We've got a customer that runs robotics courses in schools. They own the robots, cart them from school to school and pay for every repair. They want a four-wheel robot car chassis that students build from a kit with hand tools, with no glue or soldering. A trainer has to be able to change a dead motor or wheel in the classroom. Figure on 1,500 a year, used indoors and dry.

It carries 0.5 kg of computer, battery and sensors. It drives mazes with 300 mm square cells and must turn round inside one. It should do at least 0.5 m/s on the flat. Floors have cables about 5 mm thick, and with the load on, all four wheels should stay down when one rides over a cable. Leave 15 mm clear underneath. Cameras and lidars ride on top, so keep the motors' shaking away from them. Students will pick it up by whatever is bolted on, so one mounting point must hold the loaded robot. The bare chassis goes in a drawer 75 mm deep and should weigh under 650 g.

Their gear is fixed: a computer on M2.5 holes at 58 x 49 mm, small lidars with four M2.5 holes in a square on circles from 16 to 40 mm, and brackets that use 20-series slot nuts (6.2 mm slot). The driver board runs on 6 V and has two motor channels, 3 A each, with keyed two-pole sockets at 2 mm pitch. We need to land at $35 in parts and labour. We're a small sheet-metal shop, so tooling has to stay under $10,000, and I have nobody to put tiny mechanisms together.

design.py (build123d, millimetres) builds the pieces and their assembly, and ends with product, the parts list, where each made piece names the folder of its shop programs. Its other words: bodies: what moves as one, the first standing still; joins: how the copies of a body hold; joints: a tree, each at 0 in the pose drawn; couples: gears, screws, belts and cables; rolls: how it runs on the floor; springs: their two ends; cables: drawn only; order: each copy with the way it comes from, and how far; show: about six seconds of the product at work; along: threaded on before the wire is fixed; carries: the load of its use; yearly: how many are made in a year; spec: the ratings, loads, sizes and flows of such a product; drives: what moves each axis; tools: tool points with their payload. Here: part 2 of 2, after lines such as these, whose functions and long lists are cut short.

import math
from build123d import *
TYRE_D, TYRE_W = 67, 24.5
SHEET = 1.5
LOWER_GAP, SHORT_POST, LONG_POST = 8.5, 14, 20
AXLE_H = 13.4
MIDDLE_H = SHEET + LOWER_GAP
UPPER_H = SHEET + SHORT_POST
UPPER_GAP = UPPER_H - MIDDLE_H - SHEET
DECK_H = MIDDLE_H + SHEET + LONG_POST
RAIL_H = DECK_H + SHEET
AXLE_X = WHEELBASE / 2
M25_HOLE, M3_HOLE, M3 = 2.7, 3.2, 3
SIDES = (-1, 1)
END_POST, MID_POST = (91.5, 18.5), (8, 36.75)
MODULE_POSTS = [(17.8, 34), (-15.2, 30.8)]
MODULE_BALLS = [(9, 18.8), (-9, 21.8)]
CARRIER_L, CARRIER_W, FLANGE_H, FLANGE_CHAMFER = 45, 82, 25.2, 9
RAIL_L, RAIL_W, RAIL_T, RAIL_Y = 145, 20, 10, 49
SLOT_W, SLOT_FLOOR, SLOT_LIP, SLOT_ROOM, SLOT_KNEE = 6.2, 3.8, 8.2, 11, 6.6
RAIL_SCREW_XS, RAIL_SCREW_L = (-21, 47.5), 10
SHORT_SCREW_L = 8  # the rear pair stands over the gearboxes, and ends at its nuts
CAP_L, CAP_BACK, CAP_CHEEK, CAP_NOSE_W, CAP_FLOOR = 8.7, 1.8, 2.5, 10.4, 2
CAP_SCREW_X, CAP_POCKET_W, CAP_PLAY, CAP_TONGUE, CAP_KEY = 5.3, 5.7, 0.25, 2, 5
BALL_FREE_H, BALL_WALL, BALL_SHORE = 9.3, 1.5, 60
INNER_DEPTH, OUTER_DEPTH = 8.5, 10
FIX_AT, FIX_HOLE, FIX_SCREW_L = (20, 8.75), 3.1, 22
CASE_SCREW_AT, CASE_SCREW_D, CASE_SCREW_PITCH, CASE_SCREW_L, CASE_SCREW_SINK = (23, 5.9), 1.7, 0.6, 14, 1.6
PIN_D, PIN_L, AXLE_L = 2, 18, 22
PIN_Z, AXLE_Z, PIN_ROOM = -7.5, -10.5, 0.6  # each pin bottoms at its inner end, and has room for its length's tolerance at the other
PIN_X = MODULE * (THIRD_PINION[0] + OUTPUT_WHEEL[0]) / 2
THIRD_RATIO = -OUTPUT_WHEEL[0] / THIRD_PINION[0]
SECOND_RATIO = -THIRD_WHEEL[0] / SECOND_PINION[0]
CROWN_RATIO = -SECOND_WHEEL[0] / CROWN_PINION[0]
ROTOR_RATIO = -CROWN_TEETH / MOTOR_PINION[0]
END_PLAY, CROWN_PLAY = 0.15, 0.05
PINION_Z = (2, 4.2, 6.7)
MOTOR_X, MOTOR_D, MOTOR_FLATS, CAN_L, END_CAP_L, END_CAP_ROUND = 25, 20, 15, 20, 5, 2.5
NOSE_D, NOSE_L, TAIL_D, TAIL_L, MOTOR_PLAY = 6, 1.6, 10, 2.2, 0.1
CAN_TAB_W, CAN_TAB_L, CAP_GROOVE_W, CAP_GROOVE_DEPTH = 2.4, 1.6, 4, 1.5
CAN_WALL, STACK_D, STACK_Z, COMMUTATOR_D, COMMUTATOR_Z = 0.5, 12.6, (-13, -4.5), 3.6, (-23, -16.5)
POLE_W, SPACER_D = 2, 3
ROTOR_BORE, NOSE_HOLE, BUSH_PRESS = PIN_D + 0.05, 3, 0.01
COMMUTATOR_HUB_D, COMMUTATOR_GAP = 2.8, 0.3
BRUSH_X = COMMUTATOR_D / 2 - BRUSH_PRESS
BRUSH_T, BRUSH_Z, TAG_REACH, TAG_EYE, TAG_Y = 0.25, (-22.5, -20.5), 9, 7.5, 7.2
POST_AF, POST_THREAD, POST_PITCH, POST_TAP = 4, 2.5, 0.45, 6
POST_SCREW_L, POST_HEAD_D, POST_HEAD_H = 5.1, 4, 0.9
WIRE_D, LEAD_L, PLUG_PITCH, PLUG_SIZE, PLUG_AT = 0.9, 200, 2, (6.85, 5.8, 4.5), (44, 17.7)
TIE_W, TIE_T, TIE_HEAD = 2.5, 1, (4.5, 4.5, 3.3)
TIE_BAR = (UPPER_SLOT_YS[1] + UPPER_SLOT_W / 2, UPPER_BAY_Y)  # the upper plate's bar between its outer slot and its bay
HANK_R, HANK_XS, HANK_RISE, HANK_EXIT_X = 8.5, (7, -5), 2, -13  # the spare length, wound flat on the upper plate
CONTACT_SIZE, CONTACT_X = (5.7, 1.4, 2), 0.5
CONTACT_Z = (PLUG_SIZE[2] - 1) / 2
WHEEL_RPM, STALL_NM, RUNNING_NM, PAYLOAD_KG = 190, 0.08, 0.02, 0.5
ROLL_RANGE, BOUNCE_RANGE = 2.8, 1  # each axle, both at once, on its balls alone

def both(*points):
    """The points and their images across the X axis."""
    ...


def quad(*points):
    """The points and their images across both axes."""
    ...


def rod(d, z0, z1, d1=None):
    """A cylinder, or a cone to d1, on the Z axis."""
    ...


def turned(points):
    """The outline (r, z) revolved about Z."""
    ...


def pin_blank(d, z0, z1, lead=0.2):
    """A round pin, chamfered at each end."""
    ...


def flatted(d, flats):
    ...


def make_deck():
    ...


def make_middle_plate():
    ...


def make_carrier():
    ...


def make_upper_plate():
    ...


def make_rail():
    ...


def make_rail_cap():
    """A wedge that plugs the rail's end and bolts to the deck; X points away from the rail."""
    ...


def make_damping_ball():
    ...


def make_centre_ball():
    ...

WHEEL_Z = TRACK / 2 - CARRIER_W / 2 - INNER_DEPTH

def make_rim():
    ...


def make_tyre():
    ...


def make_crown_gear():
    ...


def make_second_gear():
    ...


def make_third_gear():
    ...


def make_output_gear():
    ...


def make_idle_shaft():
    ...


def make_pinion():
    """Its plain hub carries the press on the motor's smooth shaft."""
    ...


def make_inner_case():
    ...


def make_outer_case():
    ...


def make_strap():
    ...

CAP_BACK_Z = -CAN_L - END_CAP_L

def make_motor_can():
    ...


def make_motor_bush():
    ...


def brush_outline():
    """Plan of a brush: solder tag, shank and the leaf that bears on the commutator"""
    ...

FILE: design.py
def make_motor_brush():
    with BuildPart() as brush:
        with BuildSketch(Plane.XY.offset(BRUSH_Z[0])):
            Polygon(*brush_outline(), align=None)
        extrude(amount=BRUSH_Z[1] - BRUSH_Z[0])
        with BuildSketch(Plane.XZ):
            with Locations((TAG_EYE, sum(BRUSH_Z) / 2)):
                SlotOverall(2, 1)
        extrude(amount=-MOTOR_D, mode=Mode.SUBTRACT)
    return brush.part


BRUSH_PLACES = [Location(), Pos(0, 0, sum(BRUSH_Z)) * Rot(0, 180, 0)]


def make_motor_cap():
    with BuildPart() as cap:
        with BuildSketch(Plane.XY.offset(-CAN_L)) as section:
            add(flatted(MOTOR_D, MOTOR_FLATS))
            fillet(section.vertices().filter_by(lambda v: abs(v.Y) > 1), END_CAP_ROUND + 0.3)
        extrude(amount=-END_CAP_L)
        fillet(cap.faces().sort_by(Axis.Z)[0].edges(), END_CAP_ROUND)
        extrude(Pos(0, 0, -CAN_L) * flatted(MOTOR_D - 2 * CAN_WALL, MOTOR_FLATS - 2 * CAN_WALL), 1.5)
        add(turned([(0, CAP_BACK_Z), (TAIL_D / 2, CAP_BACK_Z), (TAIL_D / 2, CAP_BACK_Z - TAIL_L + 0.5), (TAIL_D / 2 - 0.5, CAP_BACK_Z - TAIL_L), (0, CAP_BACK_Z - TAIL_L)]))
        with Locations((0, TAIL_D / 2, CAP_BACK_Z - TAIL_L)):
            Box(TAIL_D, 3, 2, mode=Mode.SUBTRACT)
        with Locations(*[(s * MOTOR_D / 2, 0, CAN_TAB_L - CAN_L) for s in SIDES]):
            Box(2 * CAP_GROOVE_DEPTH, CAP_GROOVE_W, END_CAP_L + CAN_TAB_L, align=(Align.CENTER, Align.CENTER, Align.MAX), mode=Mode.SUBTRACT)
        # Brush room, rear bearing and the slots that hold the brushes
        add(rod(12, COMMUTATOR_Z[0] - 0.3, 0), mode=Mode.SUBTRACT)
        add(rod(ROTOR_BORE, CAP_BACK_Z - TAIL_L, 0), mode=Mode.SUBTRACT)
        with BuildSketch(Plane.XY.offset(BRUSH_Z[0])):
            Polygon(*brush_outline(), align=None)
            with Locations((BRUSH_X, TAG_Y - 0.1)):
                Rectangle(TAG_REACH, 1, align=Align.MIN)
            mirror(about=Plane.YZ)
        extrude(amount=BRUSH_Z[1] - BRUSH_Z[0], dir=(0, 0, 1), mode=Mode.SUBTRACT)
    return cap.part


def make_motor_magnet():
    with BuildPart() as magnet:
        with BuildSketch(Plane.XZ):
            with Locations((STACK_D / 2 + 0.4, STACK_Z[0] - 2)):
                Rectangle(MOTOR_D / 2 - CAN_WALL - STACK_D / 2 - 0.4, STACK_Z[1] - STACK_Z[0] + 4, align=Align.MIN)
        revolve(axis=Axis.Z, revolution_arc=90)
    return magnet.part


def make_motor_rotor():
    with BuildPart() as rotor:
        add(pin_blank(PIN_D, CAP_BACK_Z - TAIL_L - 1, PINION_Z[2]))
        # A spacer on the shaft takes the rotor's thrust against the front bearing
        add(rod(SPACER_D, STACK_Z[1], -CAN_WALL - END_PLAY))
        # The stack of insulated 0.5 mm electrical steel laminations is drawn as one block
        with BuildSketch(Plane.XY.offset(STACK_Z[0])):
            Circle(STACK_D / 2)
            Circle(STACK_D / 2 - 1, mode=Mode.SUBTRACT)
            with PolarLocations(STACK_D / 2, 3, 60):
                Rectangle(4, 1.6, mode=Mode.SUBTRACT)
            with PolarLocations(0, 3):
                Rectangle(STACK_D / 2 - 0.5, POLE_W, align=(Align.MIN, Align.CENTER))
            Circle(2)
        extrude(amount=STACK_Z[1] - STACK_Z[0])
    return rotor.part


def make_motor_winding():
    length, middle = STACK_Z[1] - STACK_Z[0], sum(STACK_Z) / 2
    with BuildPart() as winding:  # three coils in delta, each led to the commutator's segments on both sides of its pole
        with BuildSketch(Plane.YZ.offset(2.1)):
            with Locations((0, middle)):
                RectangleRounded(5.2, length + 4.4, 2)
                Rectangle(POLE_W, length, mode=Mode.SUBTRACT)
        coil = extrude(amount=2.4, mode=Mode.PRIVATE)
        with PolarLocations(0, 3):
            add(coil)
            with Locations(*[(1.5, s * 0.5, COMMUTATOR_Z[1] - 0.4) for s in SIDES]):
                Box(1.6, 0.5, 2.4, align=(Align.MIN, Align.CENTER, Align.MIN))
        with BuildSketch(Plane.XY.offset(COMMUTATOR_Z[0])):
            Circle(COMMUTATOR_D / 2)
            Circle(COMMUTATOR_HUB_D / 2, mode=Mode.SUBTRACT)
            with PolarLocations(COMMUTATOR_D / 2, 3):
                Rectangle(COMMUTATOR_D / 2, COMMUTATOR_GAP, mode=Mode.SUBTRACT)
        extrude(amount=COMMUTATOR_Z[1] - COMMUTATOR_Z[0])
    return winding.part


def make_commutator_hub():
    with BuildPart() as hub:  # insulates the segments from the shaft, and seats on the stack
        add(rod(COMMUTATOR_HUB_D, COMMUTATOR_Z[0], STACK_Z[0]))
        add(rod(PIN_D, COMMUTATOR_Z[0], STACK_Z[0]), mode=Mode.SUBTRACT)
    return hub.part


def make_plug():
    """Its leads enter at x = 0; the rib on top is its key"""
    length, width, height = PLUG_SIZE
    with BuildPart() as plug:
        Box(length, width - 1, height - 1, align=(Align.MIN, Align.CENTER, Align.MIN))
        Box(1, width, height, align=(Align.MIN, Align.CENTER, Align.MIN))
        Box(length - 1.5, 1, height, align=(Align.MIN, Align.CENTER, Align.MIN))
        with BuildSketch(Plane.YZ):
            with Locations(*[(s * PLUG_PITCH / 2, CONTACT_Z) for s in SIDES]):
                Rectangle(*CONTACT_SIZE[1:])
        extrude(amount=length, mode=Mode.SUBTRACT)
    return plug.part


def make_plug_contact():
    """Crimped to its lead at x = 0, and open at the far end for the header's 0.5 pin"""
    with BuildPart() as contact:
        Box(*CONTACT_SIZE, align=(Align.MIN, Align.CENTER, Align.CENTER))
        with Locations((CONTACT_SIZE[0], 0, 0)):
            Box(3.4, 0.5, 0.5, align=(Align.MAX, Align.CENTER, Align.CENTER), mode=Mode.SUBTRACT)
    return contact.part


def make_cable_tie():
    """Drawn tight round the upper plate's bar and a pair of leads, with its tail cut off"""
    bar, bundle = TIE_BAR[1] - TIE_BAR[0], SHEET + WIRE_D
    with BuildPart() as tie:
        with BuildSketch(Plane.YZ):
            with Locations((0, bundle / 2)):
                RectangleRounded(bar + 2 * TIE_T, bundle + 2 * TIE_T, TIE_T)
                Rectangle(bar, bundle, mode=Mode.SUBTRACT)
        extrude(amount=TIE_W / 2, both=True)
        with Locations((0, -bar / 2, SHEET)):
            Box(*TIE_HEAD, align=(Align.CENTER, Align.MAX, Align.MIN))
    return tie.part


# ---------------------------------------------------------------- Bought fasteners
def cross_recess(top, span, depth):
    with BuildPart(mode=Mode.PRIVATE) as recess:
        with BuildSketch():
            Rectangle(span, span / 4.5)
            Rectangle(span / 4.5, span)
        extrude(amount=top)
        add(rod(span / 3, top - depth, top, span), mode=Mode.INTERSECT)
    return recess.part


def shank(d, length):
    return [(0, -length), (0.38 * d, -length), (d / 2, 0.12 * d - length)]


def make_standoff_screw():
    """Its cone bears on the edge of a plain hole at z = 0, so that the head stands proud."""
    with BuildPart() as screw:
        add(turned(shank(POST_THREAD, POST_SCREW_L) + [(POST_THREAD / 2, (POST_THREAD - M25_HOLE) / 2), (POST_HEAD_D / 2, (POST_HEAD_D - M25_HOLE) / 2), (POST_HEAD_D / 2, POST_HEAD_H), (0, POST_HEAD_H)]))
        add(cross_recess(POST_HEAD_H, 2.8, POST_HEAD_H), mode=Mode.SUBTRACT)
    return screw.part


def pan_screw(tip, d, head_d, head_h):
    with BuildPart() as screw:
        add(turned(tip + [(d / 2, 0), (head_d / 2, 0), (head_d / 2, head_h), (0, head_h)]))
        fillet(screw.faces().sort_by(Axis.Z)[-1].edges(), 0.5 * head_h)
        add(cross_recess(head_h, 0.55 * head_d, 0.65 * head_h), mode=Mode.SUBTRACT)
    return screw.part


def make_motor_screw():
    return pan_screw(shank(M3, FIX_SCREW_L), M3, 5.6, 2.4)


def make_case_screw():
    return pan_screw([(0, -CASE_SCREW_L), (0.15, -CASE_SCREW_L), (CASE_SCREW_D / 2, 1.4 - CASE_SCREW_L)], CASE_SCREW_D, 3.2, 1.4)


def cap_screw(length):
    with BuildPart() as screw:
        add(turned(shank(M3, length) + [(M3 / 2, 0), (2.75, 0), (2.75, 2.7), (2.5, 3), (0, 3)]))
        with BuildSketch(Plane.XY.offset(3)):
            RegularPolygon(1.25, 6, major_radius=False)
        extrude(amount=-1.65, mode=Mode.SUBTRACT)
    return screw.part


def make_rail_screw():
    return cap_screw(RAIL_SCREW_L)


def make_short_rail_screw():
    return cap_screw(SHORT_SCREW_L)


def hex_blank(af, length):
    with BuildPart(mode=Mode.PRIVATE) as blank:
        with BuildSketch():
            RegularPolygon(af / 2, 6, major_radius=False)
        extrude(amount=length)
        add(turned([(0, 0), (0.48 * af, 0), (0.6 * af, 0.07 * af), (0.6 * af, length - 0.07 * af), (0.48 * af, length), (0, length)]), mode=Mode.INTERSECT)
    return blank.part


def make_nut():
    with BuildPart() as nut:
        add(hex_blank(5.5, 2.4))
        add(rod(M3, 0, 2.4), mode=Mode.SUBTRACT)
    return nut.part


def standoff(length):
    with BuildPart() as post:
        add(hex_blank(POST_AF, length))
        add([rod(POST_THREAD, 0, POST_TAP), rod(POST_THREAD, length - POST_TAP, length)], mode=Mode.SUBTRACT)
    return post.part


def make_long_standoff():
    return standoff(LONG_POST)


def make_short_standoff():
    return standoff(SHORT_POST)


def dowel(length):
    with BuildPart() as pin:
        add(pin_blank(PIN_D, 0, length))
    return pin.part


def make_gear_pin():
    return dowel(PIN_L)


def make_output_axle():
    return dowel(AXLE_L)


# ---------------------------------------------------------------- Places
FLIP = Rot(180, 0, 0)
CHASSIS = Pos(0, 0, TYRE_D / 2 + AXLE_H) * FLIP
ENDS = {"front": -1, "rear": 1}
MODULES = [CHASSIS * Pos(end * AXLE_X, 0, 0) * Rot(0, 0, 90 - 90 * end) for end in ENDS.values()]
CORNERS = [("front right", -1, -1, 22), ("front left", -1, 1, 53), ("rear right", 1, -1, 30), ("rear left", 1, 1, 13)]
GEARBOXES = [Location(Plane((end * AXLE_X, side * (CARRIER_W / 2 + INNER_DEPTH), TYRE_D / 2), x_dir=(-end, 0, 0), z_dir=(0, side, 0))) for _, end, side, _ in CORNERS]
MOTORS = [box * Location(Plane((MOTOR_X, 0, 0), x_dir=(0, 1, 0), z_dir=(-1, 0, 0))) for box in GEARBOXES]
PINS = [box * Pos(PIN_X, 0, 0) for box in GEARBOXES]
PLUGS = [Pos(end * PLUG_AT[0], side * PLUG_AT[1], CHASSIS.position.Z - DECK_H) * Rot(0, 0, 90 + 90 * end) for _, end, side, _ in CORNERS]
TIES = [CHASSIS * Pos(end * AXLE_X, -side * sum(TIE_BAR) / 2, UPPER_H) * Rot(0, 0, 90 + 90 * side) for _, end, side, _ in CORNERS]
LONG_POSTS = quad(END_POST, MID_POST)
RAIL_BOLTS = both(*[(x, RAIL_Y) for x in RAIL_SCREW_XS])
CAPS = [CHASSIS * Pos(x, y, RAIL_H) * Rot(0, 0, 0 if x > 0 else 180) for x, y in quad((RAIL_L / 2, RAIL_Y))]


def spun(places, ratio):
    """The places, each turned as far as its wheel's angle turns a gear of that ratio."""
    return [place * Rot(0, 0, ratio * corner[3]) for place, corner in zip(places, CORNERS)]


OUTPUTS = spun(GEARBOXES, 1)
ROTORS = spun(MOTORS, THIRD_RATIO * SECOND_RATIO * CROWN_RATIO * ROTOR_RATIO)


def copies(piece, places):
    return [place * piece for place in places]


if __name__ == "__main__":
    assembly = Compound(children=[
        CHASSIS * Pos(0, 0, MIDDLE_H) * make_middle_plate(),  # Middle plate-1
        CHASSIS * Pos(0, 0, DECK_H) * make_deck(),  # Deck-1
        *copies(make_long_standoff(), [CHASSIS * Pos(x, y, MIDDLE_H + SHEET) for x, y in LONG_POSTS]),  # Long standoff
        *copies(make_rail(), [CHASSIS * Pos(0, s * RAIL_Y, RAIL_H) for s in SIDES]),  # Rail
        *copies(make_rail_cap(), CAPS),  # Rail cap
        *copies(make_rail_screw(), [CHASSIS * Pos(x, y, RAIL_H + SLOT_FLOOR) for x, y in RAIL_BOLTS[:2]] + [cap * Pos(CAP_SCREW_X, 0, -SHEET) * FLIP for cap in CAPS]),  # Rail screw
        *copies(make_short_rail_screw(), [CHASSIS * Pos(x, y, RAIL_H + SLOT_FLOOR) for x, y in RAIL_BOLTS[2:]]),  # Short rail screw
        *copies(make_nut(), [CHASSIS * Pos(x, y, DECK_H) * FLIP for x, y in RAIL_BOLTS] + [cap * Pos(CAP_SCREW_X, 0, CAP_FLOOR) for cap in CAPS]),  # Nut
        *copies(make_carrier(), MODULES),  # Carrier
        *copies(make_upper_plate(), [m * Pos(0, 0, UPPER_H) for m in MODULES]),  # Upper plate
        *copies(make_short_standoff(), [m * Pos(x, y, SHEET) for m in MODULES for x, y in both(*MODULE_POSTS)]),  # Short standoff
        *copies(make_standoff_screw(), [CHASSIS * Pos(x, y, MIDDLE_H) * FLIP for x, y in LONG_POSTS] + [CHASSIS * Pos(x, y, RAIL_H) for x, y in LONG_POSTS]
                + [m * Pos(x, y, 0) * way for way in (FLIP, Pos(0, 0, UPPER_H + SHEET)) for m in MODULES for x, y in both(*MODULE_POSTS)]),  # Standoff screw
        *copies(make_damping_ball(), [m * Pos(x, y, SHEET + LOWER_GAP / 2) for m in MODULES for x, y in both(*MODULE_BALLS)]),  # Damping ball
        *copies(make_centre_ball(), [m * Pos(0, 0, UPPER_H - UPPER_GAP / 2) for m in MODULES]),  # Centre ball
        *copies(make_inner_case(), GEARBOXES),  # Inner case
        *copies(make_outer_case(), GEARBOXES),  # Outer case
        *copies(make_strap(), GEARBOXES),  # Strap
        *copies(make_case_screw(), [box * Pos(x, y, OUTER_DEPTH - CASE_SCREW_SINK) for box in GEARBOXES for x, y in both(CASE_SCREW_AT)]),  # Case screw
        *copies(make_motor_screw(), [box * Pos(x, y, OUTER_DEPTH) for box in GEARBOXES for x, y in both(FIX_AT)]),  # Motor screw
        *copies(make_motor_can(), MOTORS),  # Motor can
        *copies(make_motor_bush(), MOTORS),  # Motor bush
        *copies(make_motor_cap(), MOTORS),  # Motor cap
        *copies(make_motor_magnet(), [motor * Rot(0, 0, a) for motor in MOTORS for a in (-45, 135)]),  # Motor magnet
        *copies(make_motor_brush(), [motor * place for motor in MOTORS for place in BRUSH_PLACES]),  # Motor brush
        *copies(make_motor_rotor(), ROTORS),  # Motor rotor
        *copies(make_motor_winding(), ROTORS),  # Motor winding
        *copies(make_commutator_hub(), ROTORS),  # Commutator hub
        *copies(make_plug(), PLUGS),  # Motor plug
        *copies(make_plug_contact(), [plug * Pos(CONTACT_X, s * PLUG_PITCH / 2, CONTACT_Z) for plug in PLUGS for s in SIDES]),  # Plug contact
        *copies(make_cable_tie(), TIES),  # Cable tie
        *copies(make_pinion(), ROTORS),  # Pinion
        *copies(make_gear_pin(), [pin * Pos(0, 0, PIN_Z) for pin in PINS]),  # Gear pin
        *copies(make_crown_gear(), spun(PINS, THIRD_RATIO * SECOND_RATIO * CROWN_RATIO)),  # Crown gear
        *copies(make_second_gear(), spun(GEARBOXES, THIRD_RATIO * SECOND_RATIO)),  # Second gear
        *copies(make_third_gear(), spun(PINS, THIRD_RATIO)),  # Third gear
        *copies(make_output_gear(), OUTPUTS),  # Output gear
        *copies(make_output_axle(), [output * Pos(0, 0, AXLE_Z) for output in OUTPUTS]),  # Output axle
        *copies(make_idle_shaft(), OUTPUTS),  # Idle shaft
        *copies(make_rim(), [output * Pos(0, 0, WHEEL_Z) for output in OUTPUTS]),  # Rim
        *copies(make_tyre(), [output * Pos(0, 0, WHEEL_Z) for output in OUTPUTS]),  # Tyre
    ])


# ---------------------------------------------------------------- Product
def named(piece, first, last=None):
    return [f"{piece}-{k}" for k in range(first, (last or first) + 1)]


def made(folder, material, finish):
    return {"folder": folder, "material": material, "finish": finish}


def thread(male, z0, z1):
    return {"male": male, "d": POST_THREAD, "pitch": POST_PITCH, "from": [0, 0, z0], "to": [0, 0, z1]}


def bought_standoff(length, grams):
    return {"bought": f"brass hex standoff M2.5 x {length}, tapped at both ends", "material": "brass", "finish": "brass", "grams": grams,
            "threads": [thread(False, 0, POST_TAP), thread(False, length, length - POST_TAP)]}


def stock(article, material, finish, grams, **more):
    return {"bought": article, "material": material, "finish": finish, "grams": grams, **more}


def point(place):
    return [round(v, 4) for v in place.position]


def way(place):
    return [round(v, 4) for v in (place * Pos(0, 0, 1)).position - place.position]

def put(names, source=None, travel=30):
    return {"put": names} if source is None else {"put": names, "from": source, "travel": travel}


UP, DOWN = [0, 0, 1], [0, 0, -1]
BLACK, STEEL_BLACK = "#2b2b2d anodised", "blackened steel"
ALUMINIUM, ACETAL = "aluminium 5052-H32", "acetal (POM)"
GEARMOTOR = f"TT gearmotor 1:48, 6 V 1 W (9 V at most), {WHEEL_RPM} rpm, double shaft, with {LEAD_L} mm leads"
WHEEL = f"five-spoke wheel {TYRE_D} x {TYRE_W} for the TT shaft, with rubber tyre"
BALL = f"silicone gimbal damping ball, Shore A {BALL_SHORE}, free length {BALL_FREE_H} between plates"
PLUG = "JST PH plug, 2 poles, 100 V 2 A, with crimp contacts"
CASE_YELLOW, GEAR_WHITE = "#f7dc2a plastic", "#f3efe4 plastic"
pieces = {
    "Middle plate": made("middle_plate", ALUMINIUM, BLACK),
    "Deck": made("deck", ALUMINIUM, BLACK),
    "Carrier": made("carrier", ALUMINIUM, BLACK),
    "Upper plate": made("upper_plate", ALUMINIUM, BLACK),
    "Rail": made("rail", "aluminium 6063-T6", BLACK),
    "Rail cap": made("rail_cap", "PA6", "#3a3a3a plastic"),
    "Damping ball": stock(BALL, "silicone", "black rubber", 1.4),
    "Centre ball": stock(BALL, "silicone", "black rubber", 1.4),
    "Rim": stock(WHEEL, "ABS", "#ffae1a plastic", 11.7),
    "Tyre": stock(WHEEL, "rubber NR", "black rubber", 17),
    # The gearmotor comes complete, 29 g, with its leads soldered on
    "Inner case": stock(GEARMOTOR, "ABS", CASE_YELLOW, 3),
    "Outer case": stock(GEARMOTOR, "ABS", CASE_YELLOW, 3.2),
    "Case screw": stock(GEARMOTOR, "steel", "zinc steel", 0.3, threads=[{"male": True, "d": CASE_SCREW_D, "pitch": -CASE_SCREW_PITCH, "from": [0, 0, 0], "to": [0, 0, -CASE_SCREW_L]}]),
    "Strap": stock(GEARMOTOR, "LDPE", "#dde2e8 plastic", 0.4, flexible=True),
    "Pinion": stock(GEARMOTOR, ACETAL, GEAR_WHITE, 0.1),
    "Crown gear": stock(GEARMOTOR, "PA6", GEAR_WHITE, 0.6),
    "Second gear": stock(GEARMOTOR, ACETAL, GEAR_WHITE, 0.7),
    "Third gear": stock(GEARMOTOR, "PA6", GEAR_WHITE, 0.3),
    "Output gear": stock(GEARMOTOR, ACETAL, GEAR_WHITE, 1),
    "Idle shaft": stock(GEARMOTOR, ACETAL, GEAR_WHITE, 0.4),
    "Gear pin": stock(GEARMOTOR, "steel", "steel", 0.4),
    "Output axle": stock(GEARMOTOR, "steel", "steel", 0.5),  # its ends have a fine knurl, drawn plain
    "Motor can": stock(GEARMOTOR, "steel", "zinc steel", 4.5),
    "Motor bush": stock(GEARMOTOR, "sintered bronze", "bronze", 0.2),
    "Motor cap": stock(GEARMOTOR, "PA6", "black plastic", 1.2),
    "Motor magnet": stock(GEARMOTOR, "ferrite", "dark grey plastic", 2),
    "Motor brush": stock(GEARMOTOR, "phosphor bronze", "copper", 0.06, flexible=True),
    "Motor rotor": stock(GEARMOTOR, "steel", "steel", 4.8),
    "Motor winding": stock(GEARMOTOR, "copper", "copper", 2.3),
    "Commutator hub": stock(GEARMOTOR, "PA6-GF30", "black plastic", 0.04),
    "Motor plug": stock(PLUG, "PA6", "black plastic", 0.1),
    "Plug contact": stock(PLUG, "phosphor bronze", "zinc steel", 0.03),
    "Cable tie": stock(f"nylon cable tie {TIE_W} x 100", "PA6", "black plastic", 0.1),
    # The machine screws have a nylon locking patch against the motors' shaking
    "Motor screw": {"bought": f"ISO7045 M3x{FIX_SCREW_L}", "finish": STEEL_BLACK},
    "Rail screw": {"bought": f"ISO4762 M3x{RAIL_SCREW_L}", "finish": STEEL_BLACK},
    "Short rail screw": {"bought": f"ISO4762 M3x{SHORT_SCREW_L}", "finish": STEEL_BLACK},
    "Nut": {"bought": "ISO4032 M3", "finish": STEEL_BLACK},
    "Standoff screw": {"bought": "cross-recessed flat-head screw M2.5 x 6, 4 mm head", "material": "steel", "finish": STEEL_BLACK, "grams": 0.2, "threads": [thread(True, -0.1, -POST_SCREW_L)]},
    "Long standoff": bought_standoff(LONG_POST, 1.9),
    "Short standoff": bought_standoff(SHORT_POST, 1.2),
}
bodies, joins, joints, springs, couples, drives, order = {"body": ["Middle plate-1"]}, [], [], [], [], [], []

# The axle modules roll and bounce on their balls as uneven ground lifts a wheel.
for m, (end, module) in enumerate(zip(ENDS, MODULES), 1):
    four, balls = (4 * m - 3, 4 * m), named("Damping ball", 4 * m - 3, 4 * m)
    bodies[f"{end} axle"] = [f"Carrier-{m}", f"Upper plate-{m}", *named("Short standoff", *four), *named("Standoff screw", four[0] + 16, four[1] + 16), *named("Standoff screw", four[0] + 24, four[1] + 24)]
    joins += [[name, "Middle plate-1", "snap"] for name in [*balls, f"Centre ball-{m}"]]
    joints.append({"name": f"{end} axle", "type": "turn-slide", "on": "body", "moves": f"{end} axle", "at": point(module * Pos(0, 0, MIDDLE_H)), "axis": [0, 0, 1], "about": [1, 0, 0],
                   "range": {"slide": [-BOUNCE_RANGE, BOUNCE_RANGE], "turn": [-ROLL_RANGE, ROLL_RANGE]}, "lifted": True})
    springs.append({"copy": f"Centre ball-{m}", "from": ["body", point(module * Pos(0, 0, MIDDLE_H + SHEET))], "to": [f"{end} axle", point(module * Pos(0, 0, UPPER_H))]})
    springs += [{"copy": name, "from": ["body", point(module * Pos(x, y, MIDDLE_H))], "to": [f"{end} axle", point(module * Pos(x, y, SHEET))]} for name, (x, y) in zip(balls, both(*MODULE_BALLS))]

# Each wheel's train: output, third gear, second gear, crown gear, rotor
gearmotors, wheels = [], []
for k, ((corner, end, side, _), box, pin, motor) in enumerate(zip(CORNERS, GEARBOXES, PINS, MOTORS), 1):
    axle, two = corner.split()[0] + " axle", (2 * k - 1, 2 * k)
    stator = [f"Motor can-{k}", f"Motor bush-{k}", f"Motor cap-{k}", *named("Motor magnet", *two), *named("Motor brush", *two)]
    rotor = [f"Motor rotor-{k}", f"Motor winding-{k}", f"Commutator hub-{k}"]
    housing = [f"Inner case-{k}", f"Outer case-{k}", f"Strap-{k}", f"Gear pin-{k}", *named("Case screw", *two)]
    wheel = [f"Rim-{k}", f"Tyre-{k}"]
    bodies[axle] += [*housing, *stator, *named("Motor screw", *two)]
    train = [("wheel", box, [f"Output gear-{k}", f"Output axle-{k}", f"Idle shaft-{k}", *wheel], 1),
             ("third gear", pin, [f"Third gear-{k}"], THIRD_RATIO),
             ("second gear", box, [f"Second gear-{k}"], SECOND_RATIO),
             ("crown gear", pin, [f"Crown gear-{k}"], CROWN_RATIO),
             ("rotor", motor, [f"Pinion-{k}", *rotor], ROTOR_RATIO)]
    for name, place, members, _ in train:
        bodies[f"{corner} {name}"] = members
        joints.append({"name": f"{corner} {name}", "type": "hinge", "on": axle, "moves": f"{corner} {name}", "at": point(place), "axis": way(place)})
    couples += [{"follows": f"{corner} {b[0]}", "drive": f"{corner} {a[0]}", "ratio": b[3], "between": [b[2][0], a[2][0]]} for a, b in zip(train, train[1:])]
    drives.append({"joint": f"{corner} wheel", "by": [stator[0], rotor[0]], "rated": RUNNING_NM, "peak": STALL_NM, "speed": 6 * WHEEL_RPM, "brake": False})
    joins.append([f"Rim-{k}", f"Output gear-{k}", "press"])
    gearmotors.append(housing + stator + [name for _, _, members, _ in train for name in members if name not in wheel])
    wheels.append(wheel)

# Supply: one rail of 6 V (9 V at most) from the buyer's battery, through the buyer's fuse, stop switch and two-channel driver; the kit holds none of these.
# The left channel feeds both left plugs and the right channel both right ones: 2.6 A at the peak on 6 V, 3.9 A on 9 V. The driver must cut a stall off within seconds.
# Each motor takes 0.16 A running light, 0.8 A while it turns the loaded robot on the spot, and 1.3 A stalled (1.95 A on 9 V), through two 26 AWG leads and a keyed 2 A plug.
# There is no brake, encoder, sensor or fan.
def lead_route(tag):
    """Places and headings of a lead from the upper (1) or lower (-1) solder tag, about its axle and the right way up: through its tie, then round its hank."""
    x, y, h = sum(BRUSH_Z) / 2 - MOTOR_X, CARRIER_W / 2 + INNER_DEPTH - TAG_Y, AXLE_H + tag * TAG_EYE
    r, lying = HANK_R + tag * (WIRE_D + 0.1) / 2, UPPER_H + SHEET + WIRE_D / 2
    middle = sum(TIE_BAR) / 2 - HANK_R
    route = [((x, y, h), (0, -1, 0))]
    if tag < 0:
        route += [((x, y - 4, h + 4), (0, 0, 1)), ((x + 1, y - 5, lying - 1), (0.3, -0.3, 0.9))]
    route += [((x + 9, y - 9 + tag, lying + 2.5), (0.8, -0.6, 0)), ((-CARRIER_L / 2, middle + r, lying), (1, 0, 0)), ((0, middle + r, lying), (1, 0, 0))]
    for half, (start, finish) in enumerate(((0, 0), (0, HANK_RISE), (HANK_RISE, HANK_RISE))):
        s, at = (-1) ** half, HANK_XS[half % 2]
        route += [((at, middle + s * r, lying + start), (s, 0, 0)), ((at + s * r, middle, lying + finish), (0, -s, 0)), ((at, middle - s * r, lying + finish), (-s, 0, 0))]
    return route + [((0, middle - r, lying + HANK_RISE), (-1, 0, 0)), ((HANK_EXIT_X, middle - tag / 2, lying + 2 * HANK_RISE), (-0.7, 0.4, 0.6))]


# A tie on the axle's own upper plate takes every pull off the tags; the 140 mm of lead beyond it reach a driver in the bay or on the deck.
# Until then each plug hangs on its tied leads, facing the deck's window.
cables = []
for k, (corner, end, side, _) in enumerate(CORNERS, 1):
    axle, m = corner.split()[0] + " axle", (k + 1) // 2
    # Neighbouring gearmotors lie turned over, so red changes sides: it is always on the same tag and pin, and the two wheels of a side pull together
    for tag, finish in zip(SIDES, ["red rubber", "black rubber"][::end * side]):
        crimp = ((PLUG_AT[0] - CONTACT_X - AXLE_X, PLUG_AT[1] - tag * PLUG_PITCH / 2, DECK_H - CONTACT_Z), (-1, 0, 0))
        route = [(axle, *spot) for spot in lead_route(tag)] + [("body", *crimp)]
        cables.append({"d": WIRE_D, "finish": finish, "through": [[body, point(CHASSIS * Pos(end * (AXLE_X + x), -side * y, h)), [end * u, side * v, -w]] for body, (x, y, h), (u, v, w) in route]})
    bodies[axle].append(f"Cable tie-{k}")
    joins.append([f"Cable tie-{k}", f"Upper plate-{m}", "tie"])

for m in (1, 2):
    steps = [put([f"Carrier-{m}"]), put(named("Short standoff", 4 * m - 3, 4 * m), DOWN), put(named("Standoff screw", 4 * m + 13, 4 * m + 16), UP, 10), put(named("Damping ball", 4 * m - 3, 4 * m), DOWN)]
    for k in (2 * m - 1, 2 * m):
        steps += [put(gearmotors[k - 1], way(GEARBOXES[k - 1]), 20), put(named("Motor screw", 2 * k - 1, 2 * k), way(GEARBOXES[k - 1]))]
    order.append({"group": f"carrier {m}", "steps": steps})
order += [
    {"group": "deck", "steps": [
        put(["Deck-1"]), put(named("Rail", 1, 2), DOWN, 15), put(named("Rail screw", 1, 2) + named("Short rail screw", 1, 2), DOWN, 20), put(named("Nut", 1, 4), UP, 10),
        put(named("Rail cap", 1, 2), [-1, 0, 0], 20), put(named("Rail cap", 3, 4), [1, 0, 0], 20), put(named("Rail screw", 3, 6), UP, 15), put(named("Nut", 5, 8), DOWN, 15)]},
    put(["Middle plate-1"]), put(named("Long standoff", 1, 8), DOWN), put(named("Standoff screw", 1, 8), UP, 10), put(named("Centre ball", 1, 2), DOWN),
    put(["@carrier 1"], UP, 45), put(["@carrier 2"], UP, 45), put(named("Upper plate", 1, 2), DOWN), put(named("Standoff screw", 25, 32), DOWN, 20),
    {"put": named("Cable tie", 1, 4), "in_place": "tied"}, put(["@deck"], DOWN), put(named("Standoff screw", 9, 16), DOWN, 20),
    *[put([f"Motor plug-{k}", *named("Plug contact", 2 * k - 1, 2 * k)], way(box), 50) for k, box in enumerate(GEARBOXES, 1)],
    *[put(wheel, way(box), 20) for wheel, box in zip(wheels, GEARBOXES)]]

product = {
    "name": "Four-wheel robot chassis with damped axles",
    "yearly": 1500,
    "pieces": pieces,
    "bodies": bodies,
    "joins": joins,
    "joints": joints,
    "springs": springs,
    "couples": couples,
    "drives": drives,
    "rolls": {"along": [1, 0, 0], "wheels": [[f"{corner[0]} wheel", f"Tyre-{k}"] for k, corner in enumerate(CORNERS, 1)]},
    "cables": cables,
    "tools": [{"on": "Deck-1", "at": point(CHASSIS * Pos(0, 0, RAIL_H)), "payload_kg": PAYLOAD_KG}],  # the middle of the computer's four holes, between the rails
    "carries": [{"on": named("Rail", 1, 2), "newtons": 10 * PAYLOAD_KG, "way": UP}],  # the payload presses the rails toward the axles
    "order": order,
    "show": [
        {"move": {"roll": 210}, "seconds": 2},
        {"move": {"front axle.slide": -BOUNCE_RANGE, "rear axle.slide": -BOUNCE_RANGE, "front axle.turn": ROLL_RANGE, "rear axle.turn": -ROLL_RANGE}, "seconds": 0.6},
        {"move": {"front axle.turn": -ROLL_RANGE, "rear axle.turn": ROLL_RANGE}, "seconds": 0.8},
        {"move": {"front axle.slide": BOUNCE_RANGE, "rear axle.slide": BOUNCE_RANGE, "front axle.turn": 0, "rear axle.turn": 0}, "seconds": 0.4},
        {"move": {"front axle.slide": 0, "rear axle.slide": 0}, "seconds": 0.3},
        {"move": {"roll": 0}, "seconds": 2}],
    "spec": {"size": [200, 175, 68], "grams": 560, "volts": 6,
             "loads": [{"joint": "front right wheel", "newton_metres": STALL_NM}]},  # a stalled wheel; all four drives are alike
}
